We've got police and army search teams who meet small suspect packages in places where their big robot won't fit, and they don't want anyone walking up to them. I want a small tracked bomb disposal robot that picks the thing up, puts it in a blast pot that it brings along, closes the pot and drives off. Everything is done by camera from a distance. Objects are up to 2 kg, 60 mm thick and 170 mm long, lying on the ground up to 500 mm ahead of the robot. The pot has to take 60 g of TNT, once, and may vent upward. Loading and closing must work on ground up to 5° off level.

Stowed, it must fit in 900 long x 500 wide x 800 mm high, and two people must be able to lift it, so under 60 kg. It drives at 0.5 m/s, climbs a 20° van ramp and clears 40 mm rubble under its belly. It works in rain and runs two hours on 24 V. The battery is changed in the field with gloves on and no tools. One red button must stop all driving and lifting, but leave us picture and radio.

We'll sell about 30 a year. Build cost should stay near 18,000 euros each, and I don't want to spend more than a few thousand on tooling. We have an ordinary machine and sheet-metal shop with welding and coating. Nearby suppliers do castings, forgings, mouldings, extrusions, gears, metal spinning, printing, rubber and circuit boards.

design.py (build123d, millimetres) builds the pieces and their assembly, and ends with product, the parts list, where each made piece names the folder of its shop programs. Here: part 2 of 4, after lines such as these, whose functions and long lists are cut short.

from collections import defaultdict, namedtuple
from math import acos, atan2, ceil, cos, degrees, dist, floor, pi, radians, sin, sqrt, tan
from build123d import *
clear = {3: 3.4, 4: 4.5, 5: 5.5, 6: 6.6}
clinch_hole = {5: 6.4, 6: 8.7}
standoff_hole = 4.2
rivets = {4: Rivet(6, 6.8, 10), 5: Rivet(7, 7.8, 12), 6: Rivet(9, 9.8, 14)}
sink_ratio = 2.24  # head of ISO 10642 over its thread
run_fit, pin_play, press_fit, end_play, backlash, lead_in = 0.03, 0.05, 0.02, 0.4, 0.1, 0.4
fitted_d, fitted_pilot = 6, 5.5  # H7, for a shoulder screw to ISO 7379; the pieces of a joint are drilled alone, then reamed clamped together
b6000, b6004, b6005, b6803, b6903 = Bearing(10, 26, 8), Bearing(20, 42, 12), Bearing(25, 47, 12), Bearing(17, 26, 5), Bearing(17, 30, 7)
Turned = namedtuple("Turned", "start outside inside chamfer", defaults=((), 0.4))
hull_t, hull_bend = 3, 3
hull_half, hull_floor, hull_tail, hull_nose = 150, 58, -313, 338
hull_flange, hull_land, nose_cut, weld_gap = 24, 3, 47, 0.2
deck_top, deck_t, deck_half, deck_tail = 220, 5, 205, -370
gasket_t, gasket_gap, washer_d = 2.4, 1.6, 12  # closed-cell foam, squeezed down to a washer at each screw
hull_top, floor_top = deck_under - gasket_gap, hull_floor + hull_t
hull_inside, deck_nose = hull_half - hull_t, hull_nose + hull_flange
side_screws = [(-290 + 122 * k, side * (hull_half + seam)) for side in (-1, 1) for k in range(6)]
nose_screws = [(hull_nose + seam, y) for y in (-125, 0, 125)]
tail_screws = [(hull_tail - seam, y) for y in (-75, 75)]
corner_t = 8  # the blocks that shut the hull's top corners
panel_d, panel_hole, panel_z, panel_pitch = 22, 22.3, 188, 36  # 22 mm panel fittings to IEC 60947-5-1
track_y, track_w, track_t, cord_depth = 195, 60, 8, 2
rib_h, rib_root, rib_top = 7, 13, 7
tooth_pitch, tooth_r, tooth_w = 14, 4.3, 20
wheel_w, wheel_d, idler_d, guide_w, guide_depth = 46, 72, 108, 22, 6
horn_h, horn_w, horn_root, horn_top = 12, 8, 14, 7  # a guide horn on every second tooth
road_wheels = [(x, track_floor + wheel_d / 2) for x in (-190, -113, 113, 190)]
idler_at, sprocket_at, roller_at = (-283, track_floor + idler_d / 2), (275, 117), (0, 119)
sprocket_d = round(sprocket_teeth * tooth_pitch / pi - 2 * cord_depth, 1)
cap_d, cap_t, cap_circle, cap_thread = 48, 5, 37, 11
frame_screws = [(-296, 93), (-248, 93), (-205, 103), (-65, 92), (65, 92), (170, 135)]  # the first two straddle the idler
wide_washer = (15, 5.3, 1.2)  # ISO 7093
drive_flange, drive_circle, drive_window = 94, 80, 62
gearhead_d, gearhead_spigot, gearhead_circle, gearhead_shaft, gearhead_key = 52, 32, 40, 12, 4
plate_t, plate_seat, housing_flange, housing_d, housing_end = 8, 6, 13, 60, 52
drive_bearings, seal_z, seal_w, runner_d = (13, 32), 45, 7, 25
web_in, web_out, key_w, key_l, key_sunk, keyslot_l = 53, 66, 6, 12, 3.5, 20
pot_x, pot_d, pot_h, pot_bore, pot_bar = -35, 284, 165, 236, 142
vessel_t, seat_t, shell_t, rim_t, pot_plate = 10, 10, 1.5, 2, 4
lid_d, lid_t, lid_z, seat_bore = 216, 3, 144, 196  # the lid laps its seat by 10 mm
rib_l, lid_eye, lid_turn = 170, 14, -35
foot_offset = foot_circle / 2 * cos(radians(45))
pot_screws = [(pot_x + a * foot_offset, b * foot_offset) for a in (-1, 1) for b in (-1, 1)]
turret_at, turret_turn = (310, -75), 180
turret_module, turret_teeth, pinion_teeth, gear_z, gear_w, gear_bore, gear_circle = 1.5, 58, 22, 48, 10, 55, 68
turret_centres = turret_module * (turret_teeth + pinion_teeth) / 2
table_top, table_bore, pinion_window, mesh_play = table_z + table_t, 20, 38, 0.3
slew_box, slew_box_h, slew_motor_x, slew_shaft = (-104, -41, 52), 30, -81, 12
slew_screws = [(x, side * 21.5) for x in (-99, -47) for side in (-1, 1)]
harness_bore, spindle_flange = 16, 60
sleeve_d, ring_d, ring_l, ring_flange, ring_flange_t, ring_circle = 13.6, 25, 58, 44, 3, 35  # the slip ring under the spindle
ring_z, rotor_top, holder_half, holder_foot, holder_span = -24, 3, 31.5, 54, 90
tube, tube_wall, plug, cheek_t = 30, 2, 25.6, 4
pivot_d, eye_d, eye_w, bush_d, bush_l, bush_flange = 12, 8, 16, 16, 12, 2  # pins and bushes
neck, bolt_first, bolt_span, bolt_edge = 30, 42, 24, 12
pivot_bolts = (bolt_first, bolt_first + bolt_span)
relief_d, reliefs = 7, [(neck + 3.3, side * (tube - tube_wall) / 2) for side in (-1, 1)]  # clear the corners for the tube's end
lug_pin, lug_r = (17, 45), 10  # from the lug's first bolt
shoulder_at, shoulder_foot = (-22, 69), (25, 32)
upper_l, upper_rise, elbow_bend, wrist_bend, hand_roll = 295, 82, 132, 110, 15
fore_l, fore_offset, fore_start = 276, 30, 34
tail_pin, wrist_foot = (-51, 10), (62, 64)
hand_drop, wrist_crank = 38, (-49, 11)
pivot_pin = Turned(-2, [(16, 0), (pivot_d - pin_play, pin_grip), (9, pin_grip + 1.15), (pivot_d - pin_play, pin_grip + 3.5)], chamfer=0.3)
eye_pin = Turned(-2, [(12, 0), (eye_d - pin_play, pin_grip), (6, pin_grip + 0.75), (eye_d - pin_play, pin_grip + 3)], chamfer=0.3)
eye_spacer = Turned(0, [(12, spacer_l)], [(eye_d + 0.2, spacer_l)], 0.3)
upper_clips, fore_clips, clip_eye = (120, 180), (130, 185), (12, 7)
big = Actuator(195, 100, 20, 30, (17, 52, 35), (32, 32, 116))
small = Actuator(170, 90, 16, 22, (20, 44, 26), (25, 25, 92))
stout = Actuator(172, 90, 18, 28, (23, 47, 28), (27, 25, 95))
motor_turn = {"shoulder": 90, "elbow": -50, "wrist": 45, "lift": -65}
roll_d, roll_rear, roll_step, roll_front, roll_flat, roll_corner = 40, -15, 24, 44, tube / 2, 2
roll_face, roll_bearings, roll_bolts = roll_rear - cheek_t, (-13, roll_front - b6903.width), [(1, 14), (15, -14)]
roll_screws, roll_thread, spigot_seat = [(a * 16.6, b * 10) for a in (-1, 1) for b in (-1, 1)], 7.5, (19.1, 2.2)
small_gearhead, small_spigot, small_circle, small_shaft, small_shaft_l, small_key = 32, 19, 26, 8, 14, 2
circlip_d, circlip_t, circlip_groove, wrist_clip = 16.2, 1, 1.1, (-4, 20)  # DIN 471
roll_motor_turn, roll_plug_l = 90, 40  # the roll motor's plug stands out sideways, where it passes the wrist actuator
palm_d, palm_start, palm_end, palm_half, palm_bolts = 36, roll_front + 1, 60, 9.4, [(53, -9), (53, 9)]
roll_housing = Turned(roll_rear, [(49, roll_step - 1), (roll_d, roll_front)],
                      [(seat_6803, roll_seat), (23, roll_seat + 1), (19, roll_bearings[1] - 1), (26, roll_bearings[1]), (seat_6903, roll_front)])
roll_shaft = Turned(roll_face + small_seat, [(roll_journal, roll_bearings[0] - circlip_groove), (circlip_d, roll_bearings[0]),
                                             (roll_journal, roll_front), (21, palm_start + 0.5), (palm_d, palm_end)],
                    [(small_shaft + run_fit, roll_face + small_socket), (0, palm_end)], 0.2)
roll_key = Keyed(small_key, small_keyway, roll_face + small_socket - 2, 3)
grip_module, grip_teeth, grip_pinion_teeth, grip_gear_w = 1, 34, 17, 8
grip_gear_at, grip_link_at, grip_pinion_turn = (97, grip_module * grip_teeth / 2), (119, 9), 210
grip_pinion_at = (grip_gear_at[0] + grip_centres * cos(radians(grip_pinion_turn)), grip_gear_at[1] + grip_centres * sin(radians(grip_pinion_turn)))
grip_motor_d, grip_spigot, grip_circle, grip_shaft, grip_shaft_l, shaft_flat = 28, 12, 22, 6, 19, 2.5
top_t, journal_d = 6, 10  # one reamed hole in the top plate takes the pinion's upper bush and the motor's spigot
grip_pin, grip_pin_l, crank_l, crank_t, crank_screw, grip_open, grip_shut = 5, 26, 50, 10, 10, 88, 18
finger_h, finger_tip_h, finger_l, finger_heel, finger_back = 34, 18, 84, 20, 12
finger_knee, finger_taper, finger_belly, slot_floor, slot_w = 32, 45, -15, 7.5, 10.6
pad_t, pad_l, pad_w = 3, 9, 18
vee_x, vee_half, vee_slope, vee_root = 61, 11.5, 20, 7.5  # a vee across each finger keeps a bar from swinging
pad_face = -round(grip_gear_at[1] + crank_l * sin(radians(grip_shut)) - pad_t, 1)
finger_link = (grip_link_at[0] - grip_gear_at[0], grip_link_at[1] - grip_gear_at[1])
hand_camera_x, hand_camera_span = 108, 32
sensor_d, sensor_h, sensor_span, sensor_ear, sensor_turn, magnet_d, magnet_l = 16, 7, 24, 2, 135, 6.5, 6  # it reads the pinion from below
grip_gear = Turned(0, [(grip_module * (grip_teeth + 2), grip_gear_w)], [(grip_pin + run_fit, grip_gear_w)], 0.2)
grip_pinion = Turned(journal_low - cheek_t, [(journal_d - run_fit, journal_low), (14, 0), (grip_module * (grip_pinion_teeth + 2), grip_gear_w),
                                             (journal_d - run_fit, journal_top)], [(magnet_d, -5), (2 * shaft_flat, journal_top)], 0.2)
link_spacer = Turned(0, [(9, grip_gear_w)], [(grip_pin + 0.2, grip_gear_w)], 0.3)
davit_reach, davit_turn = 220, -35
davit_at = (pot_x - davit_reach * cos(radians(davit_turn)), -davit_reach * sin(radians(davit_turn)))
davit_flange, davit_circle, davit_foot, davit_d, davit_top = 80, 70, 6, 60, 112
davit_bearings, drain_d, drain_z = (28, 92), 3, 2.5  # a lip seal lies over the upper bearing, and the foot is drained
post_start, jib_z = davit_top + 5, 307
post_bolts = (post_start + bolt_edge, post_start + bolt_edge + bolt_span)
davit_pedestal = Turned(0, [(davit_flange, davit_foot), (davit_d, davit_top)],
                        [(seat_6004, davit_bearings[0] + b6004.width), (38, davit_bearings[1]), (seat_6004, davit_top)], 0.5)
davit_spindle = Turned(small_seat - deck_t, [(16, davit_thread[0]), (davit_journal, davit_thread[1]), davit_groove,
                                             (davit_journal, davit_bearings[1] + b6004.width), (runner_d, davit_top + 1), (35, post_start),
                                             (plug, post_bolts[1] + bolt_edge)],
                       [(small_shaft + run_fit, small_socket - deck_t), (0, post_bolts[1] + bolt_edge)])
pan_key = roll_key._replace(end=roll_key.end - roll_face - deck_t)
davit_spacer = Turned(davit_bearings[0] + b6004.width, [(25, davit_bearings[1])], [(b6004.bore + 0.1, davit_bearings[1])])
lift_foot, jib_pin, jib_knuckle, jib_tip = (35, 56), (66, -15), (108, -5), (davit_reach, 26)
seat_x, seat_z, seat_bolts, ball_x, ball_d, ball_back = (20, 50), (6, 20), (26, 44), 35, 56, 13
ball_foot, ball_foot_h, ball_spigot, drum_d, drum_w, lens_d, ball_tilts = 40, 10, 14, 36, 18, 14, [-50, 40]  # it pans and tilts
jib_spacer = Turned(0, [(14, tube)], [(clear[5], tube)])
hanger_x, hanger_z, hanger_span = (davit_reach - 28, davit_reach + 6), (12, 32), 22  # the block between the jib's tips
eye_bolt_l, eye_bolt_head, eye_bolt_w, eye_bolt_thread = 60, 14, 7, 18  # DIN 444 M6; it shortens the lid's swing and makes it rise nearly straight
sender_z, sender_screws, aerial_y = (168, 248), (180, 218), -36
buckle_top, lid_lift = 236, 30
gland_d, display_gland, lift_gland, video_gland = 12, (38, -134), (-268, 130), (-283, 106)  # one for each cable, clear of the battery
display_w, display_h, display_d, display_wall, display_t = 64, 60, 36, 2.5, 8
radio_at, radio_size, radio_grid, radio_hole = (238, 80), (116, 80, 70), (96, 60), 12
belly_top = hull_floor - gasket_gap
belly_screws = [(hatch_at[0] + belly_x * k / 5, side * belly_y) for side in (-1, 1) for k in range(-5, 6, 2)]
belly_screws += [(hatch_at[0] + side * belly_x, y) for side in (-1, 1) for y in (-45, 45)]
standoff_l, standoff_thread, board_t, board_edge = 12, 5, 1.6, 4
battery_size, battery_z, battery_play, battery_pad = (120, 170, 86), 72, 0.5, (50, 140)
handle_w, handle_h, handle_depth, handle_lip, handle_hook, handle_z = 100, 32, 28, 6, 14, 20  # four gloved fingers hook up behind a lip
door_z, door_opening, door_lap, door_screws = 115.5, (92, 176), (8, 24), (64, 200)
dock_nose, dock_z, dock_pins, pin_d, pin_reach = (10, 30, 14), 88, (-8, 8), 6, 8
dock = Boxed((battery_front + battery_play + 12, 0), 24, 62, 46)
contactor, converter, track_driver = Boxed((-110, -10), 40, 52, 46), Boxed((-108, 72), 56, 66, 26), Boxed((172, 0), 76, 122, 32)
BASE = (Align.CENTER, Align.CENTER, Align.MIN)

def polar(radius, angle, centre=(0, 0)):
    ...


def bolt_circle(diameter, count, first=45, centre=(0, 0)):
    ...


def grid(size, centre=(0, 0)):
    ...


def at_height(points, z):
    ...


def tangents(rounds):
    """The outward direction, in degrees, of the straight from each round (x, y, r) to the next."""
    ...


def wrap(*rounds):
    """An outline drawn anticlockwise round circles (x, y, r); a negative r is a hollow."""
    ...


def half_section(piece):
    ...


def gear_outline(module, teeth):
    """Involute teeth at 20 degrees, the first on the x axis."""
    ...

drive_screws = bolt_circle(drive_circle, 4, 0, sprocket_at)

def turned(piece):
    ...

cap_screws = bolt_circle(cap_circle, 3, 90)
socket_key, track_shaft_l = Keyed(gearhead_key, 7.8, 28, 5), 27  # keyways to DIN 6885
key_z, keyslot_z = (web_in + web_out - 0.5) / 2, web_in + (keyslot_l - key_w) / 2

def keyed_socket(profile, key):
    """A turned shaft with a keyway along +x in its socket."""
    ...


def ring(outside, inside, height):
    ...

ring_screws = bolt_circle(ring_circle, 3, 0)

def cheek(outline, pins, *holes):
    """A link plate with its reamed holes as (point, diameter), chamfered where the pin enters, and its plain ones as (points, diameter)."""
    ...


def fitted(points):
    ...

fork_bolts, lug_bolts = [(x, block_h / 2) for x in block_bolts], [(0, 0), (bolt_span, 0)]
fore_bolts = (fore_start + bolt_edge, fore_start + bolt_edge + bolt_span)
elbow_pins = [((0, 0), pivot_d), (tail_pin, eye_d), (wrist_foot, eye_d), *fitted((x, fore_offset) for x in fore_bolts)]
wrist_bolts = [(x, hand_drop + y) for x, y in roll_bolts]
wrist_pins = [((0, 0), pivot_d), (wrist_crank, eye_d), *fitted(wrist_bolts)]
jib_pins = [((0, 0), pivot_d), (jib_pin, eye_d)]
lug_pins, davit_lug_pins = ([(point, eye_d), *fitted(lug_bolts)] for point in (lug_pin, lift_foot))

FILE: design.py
# ---- Arm

def pivot_outline():
    with BuildSketch() as outline:
        Circle(tube / 2)
        with Locations((neck / 2, 0)):
            Rectangle(neck, tube)
        with Locations(((neck + pivot_bolts[1] + bolt_edge) / 2, 0)):
            Rectangle(pivot_bolts[1] + bolt_edge - neck, plug)
        chamfer(outline.vertices().group_by(Axis.X)[-1], 1)
    return outline.sketch


def make_pivot_block():
    with BuildPart() as block:
        extrude(pivot_outline(), plug / 2, both=True)
        with Locations(Pos(0, 0, plug / 2), Rot(180, 0, 0) * Pos(0, 0, plug / 2)):
            CounterSinkHole((bush_d - press_fit) / 2, bush_d / 2 + lead_in, counter_sink_angle=90)
        for points, d in (([(x, 0) for x in pivot_bolts], fitted_d), (reliefs, relief_d)):
            with Locations(*points):
                Hole(d / 2)
    return block.part


def make_tube_plug():
    with BuildPart() as block:
        Box(bolt_span + 2 * bolt_edge, plug, plug)
        chamfer(block.edges().filter_by(Axis.Z), 1)
        with Locations((-bolt_span / 2, 0), (bolt_span / 2, 0)):
            Hole(fitted_d / 2)
    return block.part


# A link's tube: its two ends, its cross bolts, and the rivet nuts for cable clips (side) and fittings (back)
Link = namedtuple("Link", "start end bolts side back", defaults=((),))
upper_tube = Link(neck, upper_l - neck, [*pivot_bolts, *(upper_l - x for x in pivot_bolts)], upper_clips)
fore_tube = Link(fore_start, fore_l - neck, [*fore_bolts, *(fore_l - x for x in pivot_bolts)], fore_clips)
post_tube = Link(post_start, jib_z - neck, [*post_bolts, *(jib_z - x for x in pivot_bolts)], (), sender_screws)


def rivet_places(link):
    return [Pos(x, 0, -tube / 2) * Rot(180, 0, 0) for x in link.side] + [Pos(x, tube / 2) * Rot(-90, 0, 0) for x in link.back]


def link_tube(link):
    with BuildPart() as part:
        with BuildSketch(Plane.YZ.offset(link.start)):
            Rectangle(tube, tube)
            Rectangle(tube - 2 * tube_wall, tube - 2 * tube_wall, mode=Mode.SUBTRACT)
        extrude(amount=link.end - link.start)
        with Locations(*[(x, 0) for x in link.bolts]):
            Hole(fitted_d / 2)
        with Locations(*rivet_places(link)):
            CounterSinkHole(rivets[4].hole / 2, rivets[4].head / 2, 2 * tube_wall, 90)
    return part.part


def make_upper_arm():
    return link_tube(upper_tube)


def make_forearm():
    return link_tube(fore_tube)


def make_davit_post():
    return link_tube(post_tube)


def lug(pins, *hollows):
    return cheek(wrap(*[(*p, lug_r) for p in (*lug_bolts, pins[0][0])], *hollows), pins)


def make_lug_plate():
    return lug(lug_pins)


def make_davit_lug():
    return lug(davit_lug_pins, (-4, 35, -24))  # hollowed for the actuator's gearbox


elbow_hollow, wrist_hollow = (-32, -7, -8), (-32, -2, -8)  # they keep each crank off the next link's tube when the joint is straight


def make_elbow_cheek():
    under = fore_offset - tube / 2
    outline = wrap((*tail_pin, lug_r), elbow_hollow, (0, 0, 14), (fore_bolts[0] + 2, under - 15, -15), (fore_bolts[1] + 4, under + lug_r, lug_r),
                   (*wrist_foot, lug_r))
    return cheek(outline, elbow_pins)


def make_wrist_cheek():
    far, near = wrist_bolts
    hollow = (roll_face - 9, hand_drop, -12)  # round the roll motor's gearhead
    outline = wrap((*wrist_crank, 9), wrist_hollow, (0, 0, 14), (*near, 8), (*far, 8), hollow)
    return cheek(outline, wrist_pins, ([wrist_clip], 4))


def make_pivot_pin():
    return turned(pivot_pin)


def make_eye_pin():
    return turned(eye_pin)


def make_eye_spacer():
    return turned(eye_spacer)


# ---- Wrist and gripper

def roll_outline(inset=0):
    with BuildSketch() as outline:
        RectangleRounded(roll_d, 2 * (roll_flat - inset), roll_corner)
    return outline.sketch


def make_roll_housing():
    with BuildPart() as housing:
        revolve(half_section(roll_housing), Axis.Z)
        with BuildSketch(Plane.XY.offset(roll_rear)):
            Circle(roll_d)
            add(roll_outline(), mode=Mode.SUBTRACT)
        extrude(amount=roll_step - roll_rear, mode=Mode.SUBTRACT)
        with Locations(*at_height(roll_screws, roll_rear)):
            Hole(3 / 2, roll_thread)
        with Locations(*[Pos(x, 0, z) * Rot(90, 0, 0) for z, x in roll_bolts]):
            Hole(fitted_d / 2)
    return housing.part


roll_motor_screws = bolt_circle(small_circle, 4)


def make_roll_plate():
    """It carries the roll motor, and shuts the housing behind the rear bearing."""
    with BuildPart() as plate:
        extrude(roll_outline(0.5), cheek_t)
        for points, d in (([(0, 0)], b6803.bore + 0.5), (roll_screws, clear[3])):
            with Locations(*points):
                Hole(d / 2)
        Hole(spigot_seat[0] / 2, spigot_seat[1])
        with Locations(*at_height(roll_motor_screws, cheek_t)):
            CounterSinkHole(clear[3] / 2, 3 * sink_ratio / 2, counter_sink_angle=90)
    return plate.part


def make_roll_shaft():
    """Its head is the palm, between the gripper's plates."""
    with BuildPart() as shaft:
        add(keyed_socket(roll_shaft, roll_key))
        with Locations(*[(side * (palm_half + palm_d / 2), 0, palm_start) for side in (-1, 1)]):
            Box(palm_d, palm_d, palm_d, align=BASE, mode=Mode.SUBTRACT)
        with Locations(*[Pos(0, y, z) * Rot(0, 90, 0) for z, y in palm_bolts]):
            Hole(fitted_d / 2)
    return shaft.part


grip_pivots = [(x, side * y) for x, y in (grip_gear_at, grip_link_at) for side in (-1, 1)]
grip_motor_screws = bolt_circle(grip_circle, 4, centre=grip_pinion_at)
pinion_seat = (grip_pinion_at, grip_spigot - press_fit)
floor_pins = [*((point, grip_pin - press_fit) for point in grip_pivots), pinion_seat, *fitted(palm_bolts)]
top_pins = [*((point, grip_pin + run_fit) for point in grip_pivots), *fitted(palm_bolts)]
sensor_screws = bolt_circle(sensor_span, 2, sensor_turn, grip_pinion_at)
hand_camera_screws = [(hand_camera_x, side * hand_camera_span / 2) for side in (-1, 1)]


def gripper_outline():
    lower = [(palm_start + 2, 2 - palm_d / 2, 2), (grip_gear_at[0], -grip_gear_at[1], 12), (grip_link_at[0], -grip_link_at[1], 8)]
    return wrap(*lower, *[(x, -y, r) for x, y, r in reversed(lower)])


def make_gripper_floor():
    return cheek(gripper_outline(), floor_pins, (sensor_screws, 3))


def make_gripper_top():
    with BuildPart() as plate:
        extrude(gripper_outline(), top_t, dir=(0, 0, 1))
        for point, d in top_pins:
            with Locations(point):
                Hole(d / 2)
        with Locations(*hand_camera_screws):
            Hole(3 / 2)
        with Locations(Pos(grip_pinion_at) * Rot(180, 0, 0)):
            CounterSinkHole((grip_spigot - press_fit) / 2, (grip_spigot - press_fit) / 2 + lead_in, counter_sink_angle=90)
        with Locations(*[Pos(p) * Rot(180, 0, 0) for p in grip_motor_screws]):
            CounterSinkHole(clear[3] / 2, 3 * sink_ratio / 2, counter_sink_angle=90)
    return plate.part


crank_phase = 90 / grip_teeth  # a quarter tooth, so that two like gears mesh with their cranks mirrored
gear_taps = bolt_circle(2 * crank_screw, 2, -crank_phase)


def make_gripper_gear():
    with BuildPart() as gear:
        revolve(half_section(grip_gear), Axis.Z)
        extrude(gear_outline(grip_module, grip_teeth), grip_gear_w, dir=(0, 0, 1), mode=Mode.INTERSECT)
        with Locations(*gear_taps):
            Hole(3 / 2)
    return gear.part


def d_hole():
    """Fits the grip motor's shaft with its flat."""
    with BuildSketch() as hole:
        Circle((grip_shaft + run_fit) / 2)
        with Locations((shaft_flat + run_fit + grip_shaft / 2, 0)):
            Rectangle(grip_shaft, grip_shaft, mode=Mode.SUBTRACT)
    return hole.sketch


def make_gripper_pinion():
    """Its two journals bear the tooth force, and the motor's shaft only turns it."""
    with BuildPart() as pinion:
        revolve(half_section(grip_pinion), Axis.Z)
        extrude(gear_outline(grip_module, grip_pinion_teeth), 2 * grip_gear_w, both=True, mode=Mode.INTERSECT)
        extrude(d_hole(), 2 * grip_gear_w, both=True, mode=Mode.SUBTRACT)
    return pinion.part


def make_finger_crank():
    with BuildPart() as crank:
        extrude(wrap((-crank_screw, 0, 6), (crank_l, 0, 6)), crank_t, dir=(0, 0, 1))
        with Locations((0, 0), (crank_l, 0)):
            Hole((grip_pin + run_fit) / 2)
        with Locations(*[Pos(side * crank_screw, 0) * Rot(180, 0, 0) for side in (-1, 1)]):
            CounterSinkHole(clear[3] / 2, 3 * sink_ratio / 2, counter_sink_angle=90)
    return crank.part


def make_finger_link():
    with BuildPart() as link:
        extrude(wrap((0, 0, 5.5), (crank_l, 0, 5.5)), crank_t, dir=(0, 0, 1))
        with Locations((0, 0), (crank_l, 0)):
            Hole((grip_pin + run_fit) / 2)
    return link.part


def make_link_spacer():
    return turned(link_spacer)


vee_floor, vee_ridge = pad_face + vee_half * tan(radians(vee_slope)), vee_half + 2 * tan(radians(vee_slope / 2))


def finger_outline():
    vee = (vee_x - vee_ridge, pad_face + 2, 2), (vee_x, vee_floor - vee_root / cos(radians(vee_slope)), -vee_root), (vee_x + vee_ridge, pad_face + 2, 2)
    return wrap((3 - finger_heel, finger_back - 5, 3), (0, 0, 7), (finger_link[0], finger_belly + 7, 7), (finger_knee + 2, finger_belly - 10, -10),
                *vee, (finger_l - 2, pad_face + 2, 2), (finger_l - 2, pad_face + 6, 2), (finger_knee, finger_back - 8, 8),
                (3 - finger_heel, finger_back - 3, 3))


def pad_places():
    """A pad on each flank of the vee, and one on the flat tip."""
    out = vee_root * tan(radians(vee_slope)) + pad_l / 2
    flanks = [Pos(vee_x, vee_floor) * Rot(0, 0, -side * vee_slope) * Pos(side * out, 0) for side in (-1, 1)]
    return [*flanks, Pos(finger_l - 2 - pad_l / 2, pad_face)]


def make_finger():
    with BuildPart() as finger:
        extrude(finger_outline(), finger_h / 2, both=True)
        with BuildSketch(Plane.XZ):
            for side in (-1, 1):
                Polygon(*[(finger_taper, side * finger_h / 2), (finger_l, side * finger_tip_h / 2), (finger_l, side * finger_h / 2)][::side],
                        align=None)
        extrude(amount=finger_l, both=True, mode=Mode.SUBTRACT)
        with BuildSketch(Plane.XZ.offset(-slot_floor)):
            SlotCenterToCenter(2 * (finger_knee - 2), slot_w)
        extrude(amount=finger_l, mode=Mode.SUBTRACT)
        with Locations((0, 0), finger_link):
            Hole((grip_pin - press_fit) / 2)
    return finger.part


def make_finger_pad():
    with BuildPart() as pad:
        with BuildSketch():
            RectangleRounded(pad_l, pad_w, 2)
        extrude(amount=pad_t)
    return pad.part


# ---- Davit

def make_davit_pedestal():
    with BuildPart() as pedestal:
        revolve(half_section(davit_pedestal), Axis.Z)
        with PolarLocations(davit_circle / 2, 4, 45 - davit_turn):
            Hole(clear[4] / 2)
        with BuildSketch(Plane(Pos(0, 0, drain_z) * Rot(0, 0, -davit_turn) * Rot(0, 90, 0))):
            Circle(drain_d / 2)
        extrude(amount=davit_flange, mode=Mode.SUBTRACT)
    return pedestal.part


def make_davit_spindle():
    with BuildPart() as spindle:
        add(keyed_socket(davit_spindle, pan_key))
        with Locations(*[Pos(0, 0, z) * Rot(90, 0, 0) for z in post_bolts]):
            Hole(fitted_d / 2)
    return spindle.part


def make_davit_spacer():
    return turned(davit_spacer)


seat_points = [(x, sum(seat_z) / 2) for x in seat_bolts]
hanger_points = [(davit_reach - hanger_span, jib_tip[1]), jib_tip]


def make_jib_plate():
    outline = wrap((0, 0, 19), (*jib_pin, lug_r), (*jib_knuckle, 14), (148, 0, -22), (*jib_tip, 8), (144, -20, 60), (66, seat_z[1] + 50, -50))
    return cheek(outline, jib_pins, ([jib_knuckle, *hanger_points, *seat_points], clear[5]))


def make_jib_spacer():
    return turned(jib_spacer)


def make_hanger_block():
    with BuildPart() as block:
        with Locations((sum(hanger_x) / 2, sum(hanger_z) / 2)):
            Box(hanger_x[1] - hanger_x[0], hanger_z[1] - hanger_z[0], tube)
        with Locations(*hanger_points):
            Hole(clear[5] / 2)
        with Locations(Pos(davit_reach, hanger_z[0]) * Rot(90, 0, 0)):
            Hole(6 / 2)
    return block.part


def make_camera_seat():
    with BuildPart() as seat:
        with Locations((sum(seat_x) / 2, sum(seat_z) / 2)):
            Box(seat_x[1] - seat_x[0], seat_z[1] - seat_z[0], tube)
        with Locations(*seat_points):
            Hole(clear[5] / 2)
        with Locations(Pos(ball_x, seat_z[1]) * Rot(90, 0, 0)):
            Hole(clear[6] / 2)
    return seat.part


# ---- Standard parts

def screw(d, length, head, key, depth):
    """head: the (radius, z) corners of the head, from the shank up."""
    lead, top = min(0.12 * d, 0.6), head[-1][1]
    with BuildPart() as part:
        with BuildSketch(Plane.XZ):
            Polygon((0, -length), (d / 2 - lead, -length), (d / 2, lead - length), *head, (0, top), align=None)
        revolve(axis=Axis.Z)
        with BuildSketch(Plane.XY.offset(top)):
            RegularPolygon(key / 2, 6, major_radius=False)
        extrude(amount=-depth, mode=Mode.SUBTRACT)
    return part.part


def make_cap_screw(d, length):
    r, key = {3: (2.75, 2.5), 4: (3.5, 3), 5: (4.25, 4), 6: (5, 5)}[d]
    return screw(d, length, [(d / 2, 0), (r, 0), (r, 0.9 * d), (0.9 * r, d)], key, 0.55 * d)


def make_button_screw(d, length):
    r, key = {3: (2.85, 2), 4: (3.8, 2.5), 5: (4.75, 3), 6: (5.25, 4)}[d]
    return screw(d, length, [(d / 2, 0), (r, 0), (r, 0.08 * d), (0.85 * r, 0.28 * d), (0.62 * key, 0.55 * d)], key, 0.35 * d)


def make_sunk_screw(d, length):
    return screw(d, length, [(d / 2, (1 - sink_ratio) * d / 2), (sink_ratio * d / 2, 0)], {3: 2, 4: 2.5, 5: 3, 6: 4}[d], 0.38 * d)


def make_set_screw(d, length):
    return screw(d, length, [(d / 2, 0)], d / 2, min(0.4 * length, 0.6 * d))


shoulder_thread = 9.5


def make_shoulder_screw(length):
    shank = (fitted_d - 0.02) / 2  # f9
    head = [(5 / 2, -length), (shank, -length), (shank, 0), (5, 0), (5, 4.1), (4.6, 4.5)]
    return screw(5, length + shoulder_thread, head, 3, 2.4)


def make_thumb_screw(length):
    return turned(Turned(-length, [(5, 0), (10, 7.5), (20, 11.5)], chamfer=0.4))


def make_eye_bolt():
    """Its eye is at the origin, and its shank points to -z."""
    with BuildPart() as bolt:
        revolve(half_section(Turned(-eye_bolt_l, [(6, 0)], chamfer=0.6)), Axis.Z)
        with Locations(Rot(90, 0, 0)):
            Cylinder(eye_bolt_head / 2, eye_bolt_w)
            Hole(6 / 2)
    return bolt.part


def make_lock_nut(d):
    flats, hexagon, height = {4: (7, 3.2, 5), 5: (8, 4.7, 6.2)}[d]
    with BuildPart() as nut:
        with BuildSketch():
            RegularPolygon(flats / 2, 6, major_radius=False)
        extrude(amount=hexagon)
        Cylinder(0.47 * flats, height, align=BASE)
        Hole(d / 2)
    return nut.part


def make_clinch_nut(d):
    body, height = {5: (8.7, 2), 6: (11, 4)}[d]
    return turned(Turned(-0.9, [(clinch_hole[d], 0), (body, height)], [(d, height)], 0))


def make_blind_standoff():
    with BuildPart() as standoff:
        Cylinder(standoff_hole / 2, standoff_l, align=BASE)
        with Locations((0, 0, standoff_l)):
            Hole(3 / 2, standoff_thread + 1)
    return standoff.part


def make_stud(d, length):
    return ring(d, 0, length)


def make_washer(d):
    return ring(washer_d, d + 0.4, gasket_gap)


def make_wide_washer():
    return ring(*wide_washer)


def make_rivet_nut(d):
    """Drawn before its shank is upset behind the wall"""
    hole, head, length = rivets[d]
    with BuildPart() as nut:
        with BuildSketch(Plane.XZ):
            Polygon((d / 2, -length), (hole / 2, -length), (hole / 2, (hole - head) / 2), (head / 2, 0), (d / 2, 0), align=None)
        revolve(axis=Axis.Z)
    return nut.part


def make_insert():
    return turned(Turned(-6, [(4, 0)], [(3, 0)], 0))


def make_dowel(d, length):
    return turned(Turned(0, [(d, length)], chamfer=d / 10))


def make_e_clip(groove):
    outside, t = {6: (12, 0.7), 7: (14, 0.9), 9: (18.5, 1.1)}[groove]
    with BuildPart() as clip:
        with BuildSketch():
            Circle(outside / 2)
            Circle(groove / 2, mode=Mode.SUBTRACT)
            with Locations((outside / 2, 0)):
                Rectangle(outside, 0.85 * groove, mode=Mode.SUBTRACT)
        extrude(amount=t)
    return clip.part


def make_circlip():
    eyes = [polar(circlip_d / 2 + 1.9, side * 17) for side in (-1, 1)]
    with BuildPart() as clip:
        with BuildSketch():
            with Locations((-0.4, 0)):
                Circle(circlip_d / 2 + 1.9)
            with Locations(*eyes):
                Circle(1.8)
                Circle(0.85, mode=Mode.SUBTRACT)
            Circle(circlip_d / 2, mode=Mode.SUBTRACT)
            with Locations((circlip_d / 2, 0)):
                Rectangle(circlip_d, 2.6, mode=Mode.SUBTRACT)
        extrude(amount=circlip_t)
    return clip.part


def race(bearing):
    return bearing.bore + 0.32 * (bearing.outside - bearing.bore)


def make_inner_ring(bearing):
    return ring(race(bearing), bearing.bore, bearing.width)


def make_outer_ring(bearing):
    return ring(bearing.outside, race(bearing) + 0.4, bearing.width)


def make_gland():
    d, flats, height, bore = gland_d, 15, 22, 6
    with BuildPart() as gland:
        revolve(half_section(Turned(-8, [(d, 5.5), (1.12 * flats, height - 4), (d, height)], [(bore, height)], 0.8)), Axis.Z)
        with BuildSketch():
            RegularPolygon(flats / 2, 6, major_radius=False)
            Circle(bore / 2 + 1, mode=Mode.SUBTRACT)
        extrude(amount=3.5)
    return gland.part


def make_bush():
    return turned(Turned(bush_flange - bush_l, [(bush_d, 0), (20, bush_flange)], [(pivot_d, bush_flange)], 0.3))


def make_cable_bush():
    return turned(Turned(-20, [(harness_bore + 0.3, 0), (19, 1.5)], [(sleeve_d, 1.5)], 0.3))


def make_pinion_bush():
    return turned(Turned(0, [(grip_spigot, cheek_t)], [(journal_d, cheek_t)], 0.2))


def make_cable_tie(d, tail):
    with BuildPart() as tie:
        with BuildSketch():
            Circle(d / 2 + 1)
            with Locations((d / 2 + 2.5, 0)):
                Rectangle(5, 5)
            with Locations(((d + tail) / 2, 0)):
                Rectangle(tail, 1)
            Circle(d / 2, mode=Mode.SUBTRACT)
        extrude(amount=3.6)
    return tie.part


def make_shaft_seal():
    return turned(Turned(0, [(b6004.outside, seal_w)], [(37, seal_w - 2), (runner_d, seal_w)], 0.3))


def make_key():
    with BuildPart() as key:
        with Locations((key_w / 2, 0)):
            Box(key_w, key_w, key_l)
    return key.part


def make_ring_nut(d, outside, height, face):
    with BuildPart() as nut:
        revolve(half_section(Turned(0, [(face, 1), (outside, height)], [(d, height)], 0.3)), Axis.Z)
        with PolarLocations(outside / 2, 4):
            Box(4, 4, 4 * height, mode=Mode.SUBTRACT)
    return nut.part


def make_cable_clip():
    with BuildPart() as clip:
        with BuildSketch(Plane.YZ):
            with Locations((clip_eye[0] / 2, 1)):
                Rectangle(clip_eye[0] + 10, 2)
            with Locations(clip_eye):
                Circle(clip_eye[1])
                Circle(clip_eye[1] - 1.2, mode=Mode.SUBTRACT)
        extrude(amount=5, both=True)
        Hole(clear[4] / 2, 3)
    return clip.part


# ---- Bought units

track_rounds = [(*idler_at, idler_d / 2), (*road_wheels[-1], wheel_d / 2), (*sprocket_at, sprocket_d / 2)]
sprocket_turn = (tangents(track_rounds)[1] + tangents(track_rounds)[2]) % 360 / 2


def track_loop(out):
    return wrap(*[(x, y, r + out) for x, y, r in track_rounds])


def track_stations(spacing):
    """Even places on the cord line, x outward, counted from the middle of the sprocket's wrap."""
    ways, runs = tangents(track_rounds), []
    for k, (x, y, r) in enumerate(track_rounds):
        ahead, r = track_rounds[(k + 1) % 3], r + cord_depth
        runs.append((radians((ways[k] - ways[k - 1]) % 360) * r, lambda s, k=k, r=r, c=(x, y): (polar(r, a := ways[k - 1] + degrees(s / r), c), a)))
        start, end = polar(r, ways[k], (x, y)), polar(ahead[2] + cord_depth, ways[k], ahead)
        runs.append((dist(start, end), lambda s, k=k, start=start: (polar(s, ways[k] + 90, start), ways[k])))
    length = sum(run for run, _ in runs)
    count, first, stations = round(length / spacing), length - runs[5][0] - runs[4][0] / 2, []
    for n in range(count):
        s = (first + n * length / count) % length
        for run, along in runs:
            if 0 <= s < run:
                point, way = along(s)
                stations.append(Pos(point) * Rot(0, 0, way))
            s -= run
    return stations


def make_track():
    back = track_t - cord_depth
    with BuildPart() as track:
        with BuildSketch():
            add(track_loop(track_t))
            with Locations(*track_stations(2 * tooth_pitch)):
                Polygon((back - 1, -rib_root / 2), (back + rib_h, -rib_top / 2), (back + rib_h, rib_top / 2), (back - 1, rib_root / 2), align=None)
            add(track_loop(0), mode=Mode.SUBTRACT)
        extrude(amount=track_w / 2, both=True)
        with BuildSketch():
            with Locations(*[at * Pos(-cord_depth, 0) for at in track_stations(tooth_pitch)]):
                Circle(tooth_r)
        extrude(amount=tooth_w / 2, both=True)
        with BuildSketch():
            with Locations(*[at * Pos(-cord_depth, 0) for at in track_stations(tooth_pitch)[:-1:2]]):
                Polygon((1, -horn_root / 2), (1, horn_root / 2), (-horn_h, horn_top / 2), (-horn_h, -horn_top / 2), align=None)
        extrude(amount=horn_w / 2, both=True)
    return track.part


socket_l = 6


def lead_socket(at):
    """The keyed M8 socket on a motor or actuator; at lies on its case, with z outward."""
    with BuildPart() as socket:
        with Locations(at):
            Cylinder(4.5, 2 * socket_l)
        with Locations(at * Pos(0, 0, socket_l)):
            Hole(3, 4)
            with Locations((3, 0, -2)):
                Box(1.5, 1.2, 4)
    return socket.part


def gearmotor(body, spigot, shaft, circle, thread, socket=None):
    """A round gearmotor behind its face at z = 0, with four tapped holes and the seat of its output."""
    with BuildPart() as case:
        revolve(half_section(Turned(body[0], [*body[1:], (spigot, 2)], chamfer=0.6)), Axis.Z)
        Hole(shaft / 2 + 0.05, 10)
        with PolarLocations(circle / 2, 4, 45):
            Hole(thread / 2, 2 * thread + 1)
        if socket:
            add(lead_socket(socket))
    return case.part


def keyed_shaft(d, length, key=gearhead_key, key_span=(18, 2)):
    """key_span: from the shaft's end to both ends of its key."""
    with BuildPart() as shaft:
        revolve(half_section(Turned(-9.95, [(d, length)])), Axis.Z)
        with Locations((d / 2 - key / 8, 0, length - key_span[0])):
            Box(key, key, key_span[0] - key_span[1], align=BASE)
    return shaft.part


# The small gearmotors are stacked from a gearhead, a motor, and a brake or an encoder where they have one
gearhead_l, motor_l, brake_l, encoder_l, encoder_d = 45, 30, 20, 15, 24
grip_motor_l = gearhead_l + motor_l
roll_motor_l, pan_motor_l = grip_motor_l + encoder_l, grip_motor_l + brake_l + encoder_l
track_motor_l, slew_motor_h, key_top = 138, 100, 7.5
ROLL_SOCKET, PAN_SOCKET = (Pos(-d / 2, 0, encoder_l / 2 - length) * Rot(0, -90, 0) for d, length in ((small_gearhead, roll_motor_l),
                                                                                                     (encoder_d, pan_motor_l)))
GRIP_SOCKET = Pos(0, 0, -grip_motor_l) * Rot(180, 0, 0)
SLEW_SOCKET = Pos(slew_motor_x, 21, 60) * Rot(-90, 0, 0)


def make_track_motor():
    return gearmotor((-track_motor_l, (45, -110), (60, -66), (gearhead_d, 0)), gearhead_spigot, gearhead_shaft, gearhead_circle, 5)


def make_track_motor_shaft():
    return keyed_shaft(gearhead_shaft, track_shaft_l)


def small_motor(rear, socket):
    """rear: where it starts, and its steps behind the motor."""
    body = *rear, (29, -gearhead_l), (small_gearhead, -33), (30, -30), (small_gearhead, 0)
    return gearmotor(body, small_spigot, small_shaft, small_circle, 3, socket)


def make_roll_motor():
    return small_motor((-roll_motor_l, (small_gearhead, -grip_motor_l)), ROLL_SOCKET)


def make_pan_motor():
    return small_motor((-pan_motor_l, (encoder_d, encoder_l - pan_motor_l), (small_gearhead, -grip_motor_l)), PAN_SOCKET)


def make_small_motor_shaft():
    return keyed_shaft(small_shaft, small_shaft_l, small_key, (11, 1))


def make_grip_motor():
    return gearmotor((-grip_motor_l, (grip_motor_d, 5 - grip_motor_l), (grip_motor_d - 1, -gearhead_l), (grip_motor_d, 0)), grip_spigot - pin_play,
                     grip_shaft, grip_circle, 3, GRIP_SOCKET)


def make_grip_motor_shaft():
    with BuildPart() as shaft:
        revolve(half_section(Turned(-9.95, [(grip_shaft, grip_shaft_l)], chamfer=0.3)), Axis.Z)
        with Locations((shaft_flat + grip_shaft / 2, 0, 2)):
            Box(grip_shaft, grip_shaft, grip_shaft_l, align=BASE, mode=Mode.SUBTRACT)
    return shaft.part

def make_grip_sensor():
    with BuildPart() as sensor:
        with BuildSketch():
            SlotCenterToCenter(sensor_span, 7)
        extrude(amount=sensor_ear)
        Cylinder(sensor_d / 2, sensor_h, align=BASE)
        Hole(magnet_d / 2 + 0.1, 3)
        with Locations((-sensor_span / 2, 0), (sensor_span / 2, 0)):
            Hole(clear[3] / 2)
    return sensor.part


def make_grip_magnet():
    return turned(Turned(-magnet_l, [(magnet_d - pin_play, 2.9)], chamfer=0.3))


def make_slip_ring():
    """Its flange lies on z = 0."""
    with BuildPart() as stator:
        revolve(half_section(Turned(ring_flange_t - ring_l, [(ring_d, 0), (ring_flange, ring_flange_t)], chamfer=0.5)), Axis.Z)
        with Locations((0, 0, ring_flange_t)):
            Hole(sleeve_d / 2 + 0.15, 20)
        with Locations(*ring_screws):
            Hole(clear[3] / 2)
    return stator.part


def make_slip_ring_rotor():
    """The spindle's rubber sleeve grips it and turns it, without side load."""
    return turned(Turned(ring_flange_t - 19.95, [(sleeve_d + 0.2, rotor_top - ring_z)], chamfer=0.5))


def make_slew_motor():
    x0, x1, width = slew_box
    with BuildPart() as case:
        for z, height, inset in ((0, 5, 0), (5, slew_box_h - 10, 1), (slew_box_h - 5, 5, 0)):
            with BuildSketch(Plane.XY.offset(z)):
                with Locations(((x0 + x1) / 2, 0)):
                    RectangleRounded(x1 - x0 - 2 * inset, width - 2 * inset, 4)
            extrude(amount=height)
        with Locations((slew_motor_x, 0)):
            Cylinder(21, slew_motor_h, align=BASE)
        chamfer(case.edges().group_by(Axis.Z)[-1], 1.5)
        for z, height in ((slew_box_h, 5), (slew_motor_h - 22, 2)):
            with Locations((slew_motor_x, 0, z)):
                Cylinder(21.6, height, align=BASE)
        add(lead_socket(SLEW_SOCKET))
        with Locations((-turret_centres, 0)):
            Cylinder(pinion_window / 2 - mesh_play, 4)
            Hole(slew_shaft / 2 + 0.05, 10)
        with Locations(*slew_screws):
            Hole(clear[4] / 2)
    return case.part


def make_slew_motor_shaft():
    return keyed_shaft(slew_shaft, table_top - gear_z)


def side_socket(unit, side):
    return Pos(sum(unit.box[:2]) / 2, 0, side * unit.box[2] / 2) * Rot(90 - side * 90, 0, 0)


ACTUATOR_SOCKETS = {"shoulder": side_socket(big, -1), "wrist": side_socket(small, -1), "lift": side_socket(stout, 1),
                    "elbow": Pos(big.box[0], *polar(big.motor[0], motor_turn["elbow"])) * Rot(0, -90, 0)}


def make_actuator(unit, name):
    """Rear eye at the origin, stroke along x, pin along z; the motor lies its turn round from +y."""
    turn = motor_turn[name]
    (box_from, box_to, box_w), (offset, motor_d, motor_end) = unit.box, unit.motor
    nose, motor = unit.closed - 12, polar(offset, turn)
    with BuildPart() as case:
        with BuildSketch():
            Circle(eye_d + 1)
            with Locations((box_from / 2, 0)):
                Rectangle(box_from, 2 * eye_d + 2)
        extrude(amount=eye_w / 2, both=True)
        with BuildSketch(Plane.YZ.offset(box_from)):
            with Locations(polar(offset / 2, turn)):
                RectangleRounded(offset + box_w, box_w, box_w / 3, rotation=turn)
        extrude(amount=box_to - box_from)
        with BuildSketch(Plane.YZ.offset(box_from + 5)):  # the seam of the gearbox's cover
            with Locations(polar(offset / 2, turn)):
                RectangleRounded(offset + box_w + 2, box_w + 2, box_w / 3, rotation=turn)
                RectangleRounded(offset + box_w - 1.2, box_w - 1.2, box_w / 3, rotation=turn, mode=Mode.SUBTRACT)
        extrude(amount=0.8, mode=Mode.SUBTRACT)
        with BuildSketch(Plane.YZ.offset(box_to)):  # the heads of its screws
            with Locations(*[polar(box_w / 2 - 3, turn + side * 90, polar(offset / 2, turn)) for side in (-1, 1)]):
                Circle(2.5)
        extrude(amount=2)
        add(lead_socket(ACTUATOR_SOCKETS[name]))
        for centre, d, end in (((0, 0), unit.tube - 1, nose - 8), (motor, motor_d - 1, motor_end - 8)):
            with BuildSketch(Plane.YZ.offset(box_to)):
                with Locations(centre):
                    Circle(d / 2)
            extrude(amount=end - box_to)
            with BuildSketch(Plane.YZ.offset(end)):
                with Locations(centre):
                    Circle((d + 1) / 2)
            extrude(amount=8)
        with BuildSketch(Plane.YZ.offset(box_to + 4)):
            Circle(unit.rod / 2 + 0.05)
        extrude(amount=nose, mode=Mode.SUBTRACT)
        Hole(eye_d / 2, eye_w)
    return case.part


def make_actuator_rod(unit):
    """Its eye is at the origin."""
    with BuildPart() as rod:
        with BuildSketch(Plane.YZ.offset(unit.box[1] + 6 - unit.closed)):
            Circle(unit.rod / 2)
        extrude(amount=unit.closed - unit.box[1] - 6 + eye_d)
        chamfer(rod.edges().group_by(Axis.X)[-1], 2)
        if unit.rod > eye_w:
            with Locations((0, 0, eye_w), (0, 0, -eye_w)):
                Box(22, unit.rod, eye_w, mode=Mode.SUBTRACT)
        Hole(eye_d / 2)
    return rod.part


def make_battery():
    with BuildPart() as battery:
        Box(*battery_size, align=BASE)
        fillet(battery.edges(), 4)
        with Locations((battery_size[0] / 2, 0, dock_z - battery_z)):
            Box(2 * dock_nose[0], dock_nose[1] + 0.6, dock_nose[2] + 0.6, mode=Mode.SUBTRACT)
        with Locations(*[Pos(battery_size[0] / 2, y, dock_z - battery_z) * Rot(0, 90, 0) for y in dock_pins]):
            Hole(pin_d / 2, dock_nose[0] + pin_reach)
        with BuildSketch(Plane.XZ):
            for lip, height in ((-handle_lip, handle_h), (handle_lip, handle_h + handle_hook)):
                with Locations((lip - battery_size[0] / 2, handle_z)):
                    RectangleRounded(handle_depth - lip, height, 4, align=(Align.MIN, Align.MIN))
        extrude(amount=handle_w / 2, both=True, mode=Mode.SUBTRACT)
    return battery.part


ear_t = 3


def boxed_unit(box, fins=0):
    """A fixing ear lies at each end, along y."""
    _, length, span, height = box
    with BuildPart() as part:
        with BuildSketch():
            RectangleRounded(min(length, 40), span + 10, 3)
        extrude(amount=ear_t)
        with BuildSketch():
            RectangleRounded(length, span - 12, 3)
        extrude(amount=height)
        if fins:
            with Locations((0, 0, height)):
                with GridLocations(length / (fins + 1), 0, fins, 1):
                    Box(length / (fins + 1) / 2, span, 14, mode=Mode.SUBTRACT)
        with Locations((0, -span / 2), (0, span / 2)):
            Hole(clear[4] / 2)
    return part.part


def make_battery_dock():
    with BuildPart() as part:
        add(boxed_unit(dock))
        with Locations((-(dock.length + dock_nose[0]) / 2, 0, dock_z - belly_top)):
            Box(*dock_nose)
        chamfer(part.faces().sort_by(Axis.X)[0].edges(), 2)
        with Locations(*[Pos(-dock.length / 2, y, dock_z - belly_top) * Rot(0, -90, 0) for y in dock_pins]):
            Hole(pin_d / 2, dock.length - 4)
    return part.part


def make_dock_contact():
    return make_dowel(pin_d, dock.length - 4 + dock_nose[0] + pin_reach)


def make_contactor():
    return boxed_unit(contactor)


def make_converter():
    return boxed_unit(converter, fins=6)


def make_track_driver():
    return boxed_unit(track_driver, fins=8)


def barrel(behind, front, bore=()):
    """A fitting for a 22 mm panel hole: its thread lies behind the panel's face at z = 0."""
    return turned(Turned(-behind, [(panel_d - 3, -16), (panel_d, 0), *front], [(0, bore[1]), (bore[0], front[-1][1])] if bore else (), 0.6))


def make_stop_button():
    with BuildPart() as button:
        revolve(half_section(Turned(-40, [(panel_d - 3, -16), (panel_d, 0), (32, 12), (22, 20), (42, 34)], chamfer=0)), Axis.Z)
        fillet(button.edges().group_by(Axis.Z)[-1], 7)
    return button.part


def make_main_switch():
    with BuildPart() as switch:
        add(barrel(40, [(30, 8)]))
        with Locations((0, 0, 8)):
            Box(28, 7, 14, align=BASE)
    return switch.part


def make_fuse_holder():
    return barrel(40, [(28, 3), (22, 18)])


def make_socket():
    with BuildPart() as socket:
        add(barrel(28, [(28, 3), (20, 14)]))
        with Locations((0, 0, 14)):
            Hole(7.5, 9)
    return socket.part


def make_drive_camera():
    with BuildPart() as camera:
        add(barrel(26, [(30, 8)]))
        with Locations((0, 0, 8)):
            Hole(7, 2)
    return camera.part


def make_radio():
    with BuildPart() as radio:
        Box(*radio_size, align=BASE)
        fillet(radio.edges().filter_by(Axis.Z), 6)
        with Locations(*[Pos(x, -radio_size[1] / 2, z) * Rot(90, 0, 0) for x, z in ((-38, 20), (-18, 44), (4, 20))]):
            Cylinder(7, 8, align=BASE)
            Cylinder(4.5, 12, align=BASE)
        with Locations((46, 28, radio_size[2])):
            Cylinder(6, 70, align=BASE)
        with Locations(*grid(radio_grid)):
            Hole(4 / 2, 9)
    return radio.part


def make_display():
    with BuildPart() as display:
        Box(display_w - 2 * display_wall - 0.4, display_t, display_h - display_wall - 0.2, align=BASE)
    return display.part


def make_hand_camera():
    with BuildPart() as camera:
        with BuildSketch():
            RectangleRounded(10, hand_camera_span + 8, 3)
        extrude(amount=2)
        Box(24, 22, 24, align=BASE)
        with Locations(Pos(12, 0, 14) * Rot(0, 90, 0)):
            Cylinder(7, 12, align=BASE)
        with Locations((0, -hand_camera_span / 2), (0, hand_camera_span / 2)):
            Hole(clear[3] / 2)
    return camera.part


ball_z = ball_d / 2 + 2


def make_camera_base():
    """The screw that holds it stands ahead of its axis."""
    with BuildPart() as base:
        revolve(half_section(Turned(0, [(ball_foot, ball_foot_h)], [(0, 3), (ball_spigot + 0.1, ball_foot_h)], 1)), Axis.Z)
        with Locations((ball_back, 0)):
            Hole(6 / 2, ball_foot_h - 1)
    return base.part


def make_ball_camera():
    """The ball pans on the base; its middle is at the origin, and the lens swings in a slot."""
    under, spare = ball_foot_h + 0.2 - ball_z, 26
    with BuildPart() as camera:
        Sphere(ball_d / 2)
        split(bisect_by=Plane.XY.offset(under))
        with Locations((0, 0, 3.1 - ball_z)):
            Cylinder(ball_spigot / 2, ball_foot_h - 2, align=BASE)
        with BuildSketch(Plane.XZ):
            Polygon((0, 0), *(polar(ball_d, a) for a in (ball_tilts[0] - spare, 0, ball_tilts[1] + spare)), align=None)
        extrude(amount=lens_d / 2 + 0.5, both=True, mode=Mode.SUBTRACT)
        with Locations(Rot(90, 0, 0)):
            Cylinder(drum_d / 2 + 0.1, drum_w + 0.2, mode=Mode.SUBTRACT)
    return camera.part


def make_camera_eye():
    with BuildPart() as drum:
        with Locations(Rot(90, 0, 0)):
            Cylinder(drum_d / 2, drum_w)
        with Locations(Rot(0, 90, 0)):
            Cylinder(lens_d / 2, ball_d / 2 - 5, align=BASE)
        with Locations(Pos(ball_d / 2 - 5, 0) * Rot(0, 90, 0)):
            Hole(lens_d / 2 - 2, 1.5)
    return drum.part


sender_t, sender_y, aerial_top = 26, (-44, 12), 364


def make_video_sender():
    """Its back lies on the post; x points away from the post."""
    with BuildPart() as sender:
        with Locations((sender_t / 2, -sum(sender_y) / 2, sender_z[0])):
            Box(sender_t, sender_y[1] - sender_y[0], sender_z[1] - sender_z[0], align=BASE)
        fillet(sender.edges().filter_by(Axis.X), 4)
        with Locations((sender_t - 8, -aerial_y, sender_z[1])):
            Cylinder(5, 24, align=BASE)
            Cylinder(3, aerial_top - sender_z[1], align=BASE)
        with Locations(*[Pos(0, 0, z) * Rot(0, 90, 0) for z in sender_screws]):
            Hole(clear[4] / 2)
    return sender.part


def make_turnbuckle():
    """Its screw pin lies along y at the origin; the far cheek of the jaw is tapped."""
    top = buckle_top - lid_z - lid_t - lid_eye
    with BuildPart() as buckle:
        with BuildSketch(Plane.XZ):
            with Locations((0, 4)):
                SlotOverall(20, 12, rotation=90)
        extrude(amount=7, both=True)
        Box(20, pot_plate, 19, mode=Mode.SUBTRACT)
        with Locations((0, 0, 12)):
            Cylinder(2.5, top - 12, align=BASE)
        with BuildSketch(Plane.XZ):
            with Locations((0, top / 2 + 8)):
                SlotOverall(top - 26, 18, rotation=90)
                SlotOverall(top - 40, 11, rotation=90, mode=Mode.SUBTRACT)
        extrude(amount=3.5, both=True)
        with Locations(Rot(90, 0, 0)):
            Hole(5 / 2)
        with BuildSketch(Plane.XZ):
            Circle(clear[5] / 2)
        extrude(amount=7, mode=Mode.SUBTRACT)
    return buckle.part


# ---- Where the pieces go, and in which order
# Screws and ring nuts that have no nylon insert go in with thread locker, which also seals those that enter the hull; it is no piece
# Flanges and fittings on hull and deck are bedded on sealant and the harness is puttied into its sleeves, against rain only; no piece

FLIP, UPRIGHT, ALONG_X = Rot(180, 0, 0), Rot(90, 0, 0), Rot(0, 90, 0)
WORLD, DECK = Location(), Pos(0, 0, deck_top)
POT = Pos(pot_x, 0, deck_top)
DOOR = Pos(hull_tail, 0, door_z) * Rot(0, -90, 0)
LID = POT * Pos(0, 0, lid_z) * Rot(0, 0, lid_turn)
TURRET = Pos(*turret_at, deck_top) * Rot(0, 0, turret_turn)
SLEW = TURRET * Pos(-turret_centres, 0) * Rot(0, 0, 180 / pinion_teeth)
FORK = TURRET * Pos(0, 0, table_top) * UPRIGHT
UPPER = FORK * Pos(shoulder_at) * Rot(0, 0, upper_rise)
FORE = UPPER * Pos(upper_l, 0) * Rot(0, 0, -elbow_bend)
WRIST = FORE * Pos(fore_l, fore_offset) * Rot(0, 0, -wrist_bend)
HAND = WRIST * Pos(0, hand_drop) * UPRIGHT
ROLL = HAND * ALONG_X * Pos(0, 0, roll_face) * Rot(0, 0, roll_motor_turn)
GRIP = HAND * Rot(hand_roll, 0, 0)
DAVIT = Pos(*davit_at, deck_top) * Rot(0, 0, davit_turn)
PAN = DAVIT * Pos(0, 0, -deck_t) * Rot(0, 0, 180)
POST = DAVIT * UPRIGHT * Rot(0, 0, 90)
JIB = DAVIT * Pos(0, 0, jib_z) * UPRIGHT
ELBOW_LUG = UPPER * Pos(bolt_first, 0)
SHOULDER_LUG = UPPER * Pos(upper_l - pivot_bolts[1], 0) * FLIP
LIFT_LUG = POST * Pos(post_bolts[1], 0) * Rot(0, 0, 180)
UNFOLDED = {"turret": -180, "elbow": 50}
SIDES, UP_AND_OUT = {"right": -1, "left": 1}, [0, 0, 170]

places, bodies, joins = defaultdict(list), defaultdict(list), []
joints, loops, couples, drives = [], [], [], []


def spot(frame, *point):
    return [round(v, 4) for v in (frame * Pos(*point)).position]


def way(frame, towards=(0, 0, 1)):
    return [round(v, 6) + 0.0 for v in (frame * Pos(*towards)).position - frame.position]


def put(piece, body, *ats):
    """Places copies of a piece and gives their names."""
    first = len(places[piece]) + 1
    places[piece] += ats
    names = [f"{piece}-{first + k}" for k in range(len(ats))]
    bodies[body] += names
    return names


def begin(piece, body, at):
    return [{"put": put(piece, body, at)}]


def come(steps, copies, direction, travel, beyond=()):
    steps.append({"put": copies, **({"path": [[travel * v for v in direction], *beyond]} if beyond else {"from": direction, "travel": travel})})
    return copies


def fit(steps, piece, body, ats, travel, towards=(0, 0, 1), held=None, beyond=()):
    """Places copies and brings each in along its own axis. held: the copy and the join that keep them; beyond: their further way out of the hull."""
    names, batches = put(piece, body, *ats), defaultdict(list)
    for name, at in zip(names, ats):
        batches[tuple(way(at, towards))].append(name)
        if held:
            joins.append([name, *held])
    for direction, batch in batches.items():
        come(steps, batch, list(direction), travel, beyond)
    return names


def mount(steps, name, group, direction, travel, beyond=()):
    steps.append({"group": name, "steps": group})
    come(steps, ["@" + name], direction, travel, beyond)


def first(steps):
    return steps[0]["put"][0]


def spread(frame, points, z=0, turn=WORLD):
    return [frame * Pos(x, y, z) * turn for x, y in points]


def hinge(name, on, moves, frame, limits=None, **more):
    joints.append({"name": name, "type": "hinge", "on": on, "moves": moves, "at": spot(frame, 0, 0), "axis": way(frame),
                   **({"range": limits} if limits else {}), **more})


def bearing(steps, size, at, shaft_body, housing_body, seat, travel, towards=(0, 0, 1)):
    """Presses a bearing into its seat, and gives the name of its inner ring."""
    inner, outer = put(f"Inner ring {size}", shaft_body, at) + put(f"Outer ring {size}", housing_body, at)
    joins.append([outer, seat, "press"])
    come(steps, [inner, outer], way(at, towards), travel)
    return inner


def bearings(steps, size, at, stations, shaft_body, housing_body, travel, spacer=None, second=None):
    """A bearing into each end of a housing. Their inner rings are a sliding fit; where a nut clamps them, a spacer lies between."""
    bearing(steps, size, at * Pos(0, 0, stations[0]), shaft_body, housing_body, first(steps), travel, (0, 0, -1))
    if spacer:
        fit(steps, spacer, shaft_body, [at], stations[1] - stations[0] + 15)
    bearing(steps, second or size, at * Pos(0, 0, stations[1]), shaft_body, housing_body, first(steps), travel)


def motor(piece, at, turn, case_body, shaft_body):
    """A gearmotor's case and its output, which is turned on by turn degrees."""
    return put(piece, case_body, at) + put(piece + " shaft", shaft_body, at * Rot(0, 0, turn))


def hull():
    """The clinch nuts are pressed into the flat blanks, before the brake. The rivet nuts are set when the hull is welded, drilled and coated."""
    steps = begin("Hull tub", "chassis", WORLD)
    weld, press = (first(steps), "weld"), (first(steps), "press")
    fit(steps, "Clinch nut M6", "chassis", [outward(side, p, hull_inside) * FLIP for side in (-1, 1) for p in drive_screws + frame_screws], 8,
        held=press, beyond=[UP_AND_OUT])
    fit(steps, "Clinch nut M5", "chassis", spread(WORLD, belly_screws, floor_top), UP_AND_OUT[2], held=press)
    tail = begin("Tail plate", "chassis", WORLD)
    fit(tail, "Clinch nut M5", "chassis", spread(DOOR, grid(door_screws), -hull_t, FLIP), 10, held=(first(tail), "press"))
    mount(steps, "tail", tail, [-1, 0, 0], 40)
    joins.append([first(tail), *weld])
    nose, = fit(steps, "Nose plate", "chassis", [WORLD], 80, (1, 0, 0), weld)
    fit(steps, "Corner block", "chassis", [Pos(x, side * hull_inside, hull_top - corner_t / 2) * Rot(0, 0, turn) * Rot(90 - 90 * side * end, 0, 0)
                                           for x, end, turn in ((hull_nose, 1, 0), (hull_tail - hull_land, -1, 180)) for side in (-1, 1)],
        30, (1, 0, 0), weld)
    beams = fit(steps, "Cross member", "chassis", [Pos(pot_x + side * foot_offset, 0, hull_top) for side in (-1, 1)], 40, held=weld)
    for size, points, host in ((5, side_screws, first(steps)), (5, nose_screws, nose), (5, tail_screws, first(tail)),
                               (6, pot_screws[:2], beams[0]), (6, pot_screws[2:], beams[1])):
        fit(steps, f"Rivet nut M{size}", "chassis", spread(WORLD, points, hull_top), 18, held=(host, "crimp"))
    return steps


def outward(side, point, y):
    """On a wheel's axis, with z pointing away from the hull."""
    return Pos(point[0], side * y, point[1]) * Rot(-side * 90, 0, 0)


def track_drive(order, name, side):
    at, body = outward(side, sprocket_at, hull_half), f"{name} sprocket"
    turn = -side * sprocket_turn
    spun = at * Rot(0, 0, turn)
    unit = motor("Track motor", at, turn, "chassis", body)
    module = [{"put": unit}]
    fit(module, "Motor plate", "chassis", [at], 35)
    fit(module, "Cap screw M5x14", "chassis", spread(at, bolt_circle(gearhead_circle, 4), plate_seat), 20)
    housing = begin("Drive housing", "chassis", at)
    inboard = bearing(housing, 6004, at * Pos(0, 0, drive_bearings[0]), body, "chassis", first(housing), 25, (0, 0, -1))
    shaft, = fit(housing, "Drive shaft", body, [spun], 65, (0, 0, -1), (inboard, "press"))
    fit(housing, "Bearing spacer", body, [spun], 45)
    joins.append([bearing(housing, 6004, at * Pos(0, 0, drive_bearings[1]), body, "chassis", first(housing), 40), shaft, "press"])
    fit(housing, "Shaft seal", "chassis", [at * Pos(0, 0, seal_z) * FLIP * Pos(0, 0, -seal_w)], 25, (0, 0, -1), (first(housing), "press"))
    fit(housing, "Seal runner", body, [spun], 25)
    fit(housing, "Key", body, [spun * Pos(b6004.bore / 2 - key_sunk, 0, key_z)], 10, (1, 0, 0))
    mount(module, f"{name} drive housing", housing, way(at), 30)
    mount(order, f"{name} drive", module, way(at), track_motor_l + 10)
    fit(order, "Cap screw M6x20", "chassis", spread(at, bolt_circle(drive_circle, 4, 0), housing_flange), 25)
    hinge(f"{name} track", "chassis", body, outward(1, sprocket_at, side * track_y))
    drives.append({"joint": f"{name} track", "by": unit, "rated": 15, "peak": 30, "speed": 450, "brake": True})
    return spun


def wheel_hub(steps, piece, body, at):
    hub = begin(piece, body, at)
    bearings(hub, 6000, at, (0, wheel_w - b6000.width), "chassis", body, 12)
    mount(steps, body, hub, way(at), wheel_w + 8)
    hinge(body, "chassis", body, at * Pos(0, 0, wheel_w / 2) * (WORLD if way(at)[1] > 0 else FLIP))
    return body, first(hub)


def hub_cover(steps, piece, body, at):
    fit(steps, piece, body, [at * Pos(0, 0, wheel_w)], 8)
    fit(steps, "Bright screw M4x14", body, spread(at, cap_screws, wheel_w + cap_t), 18)
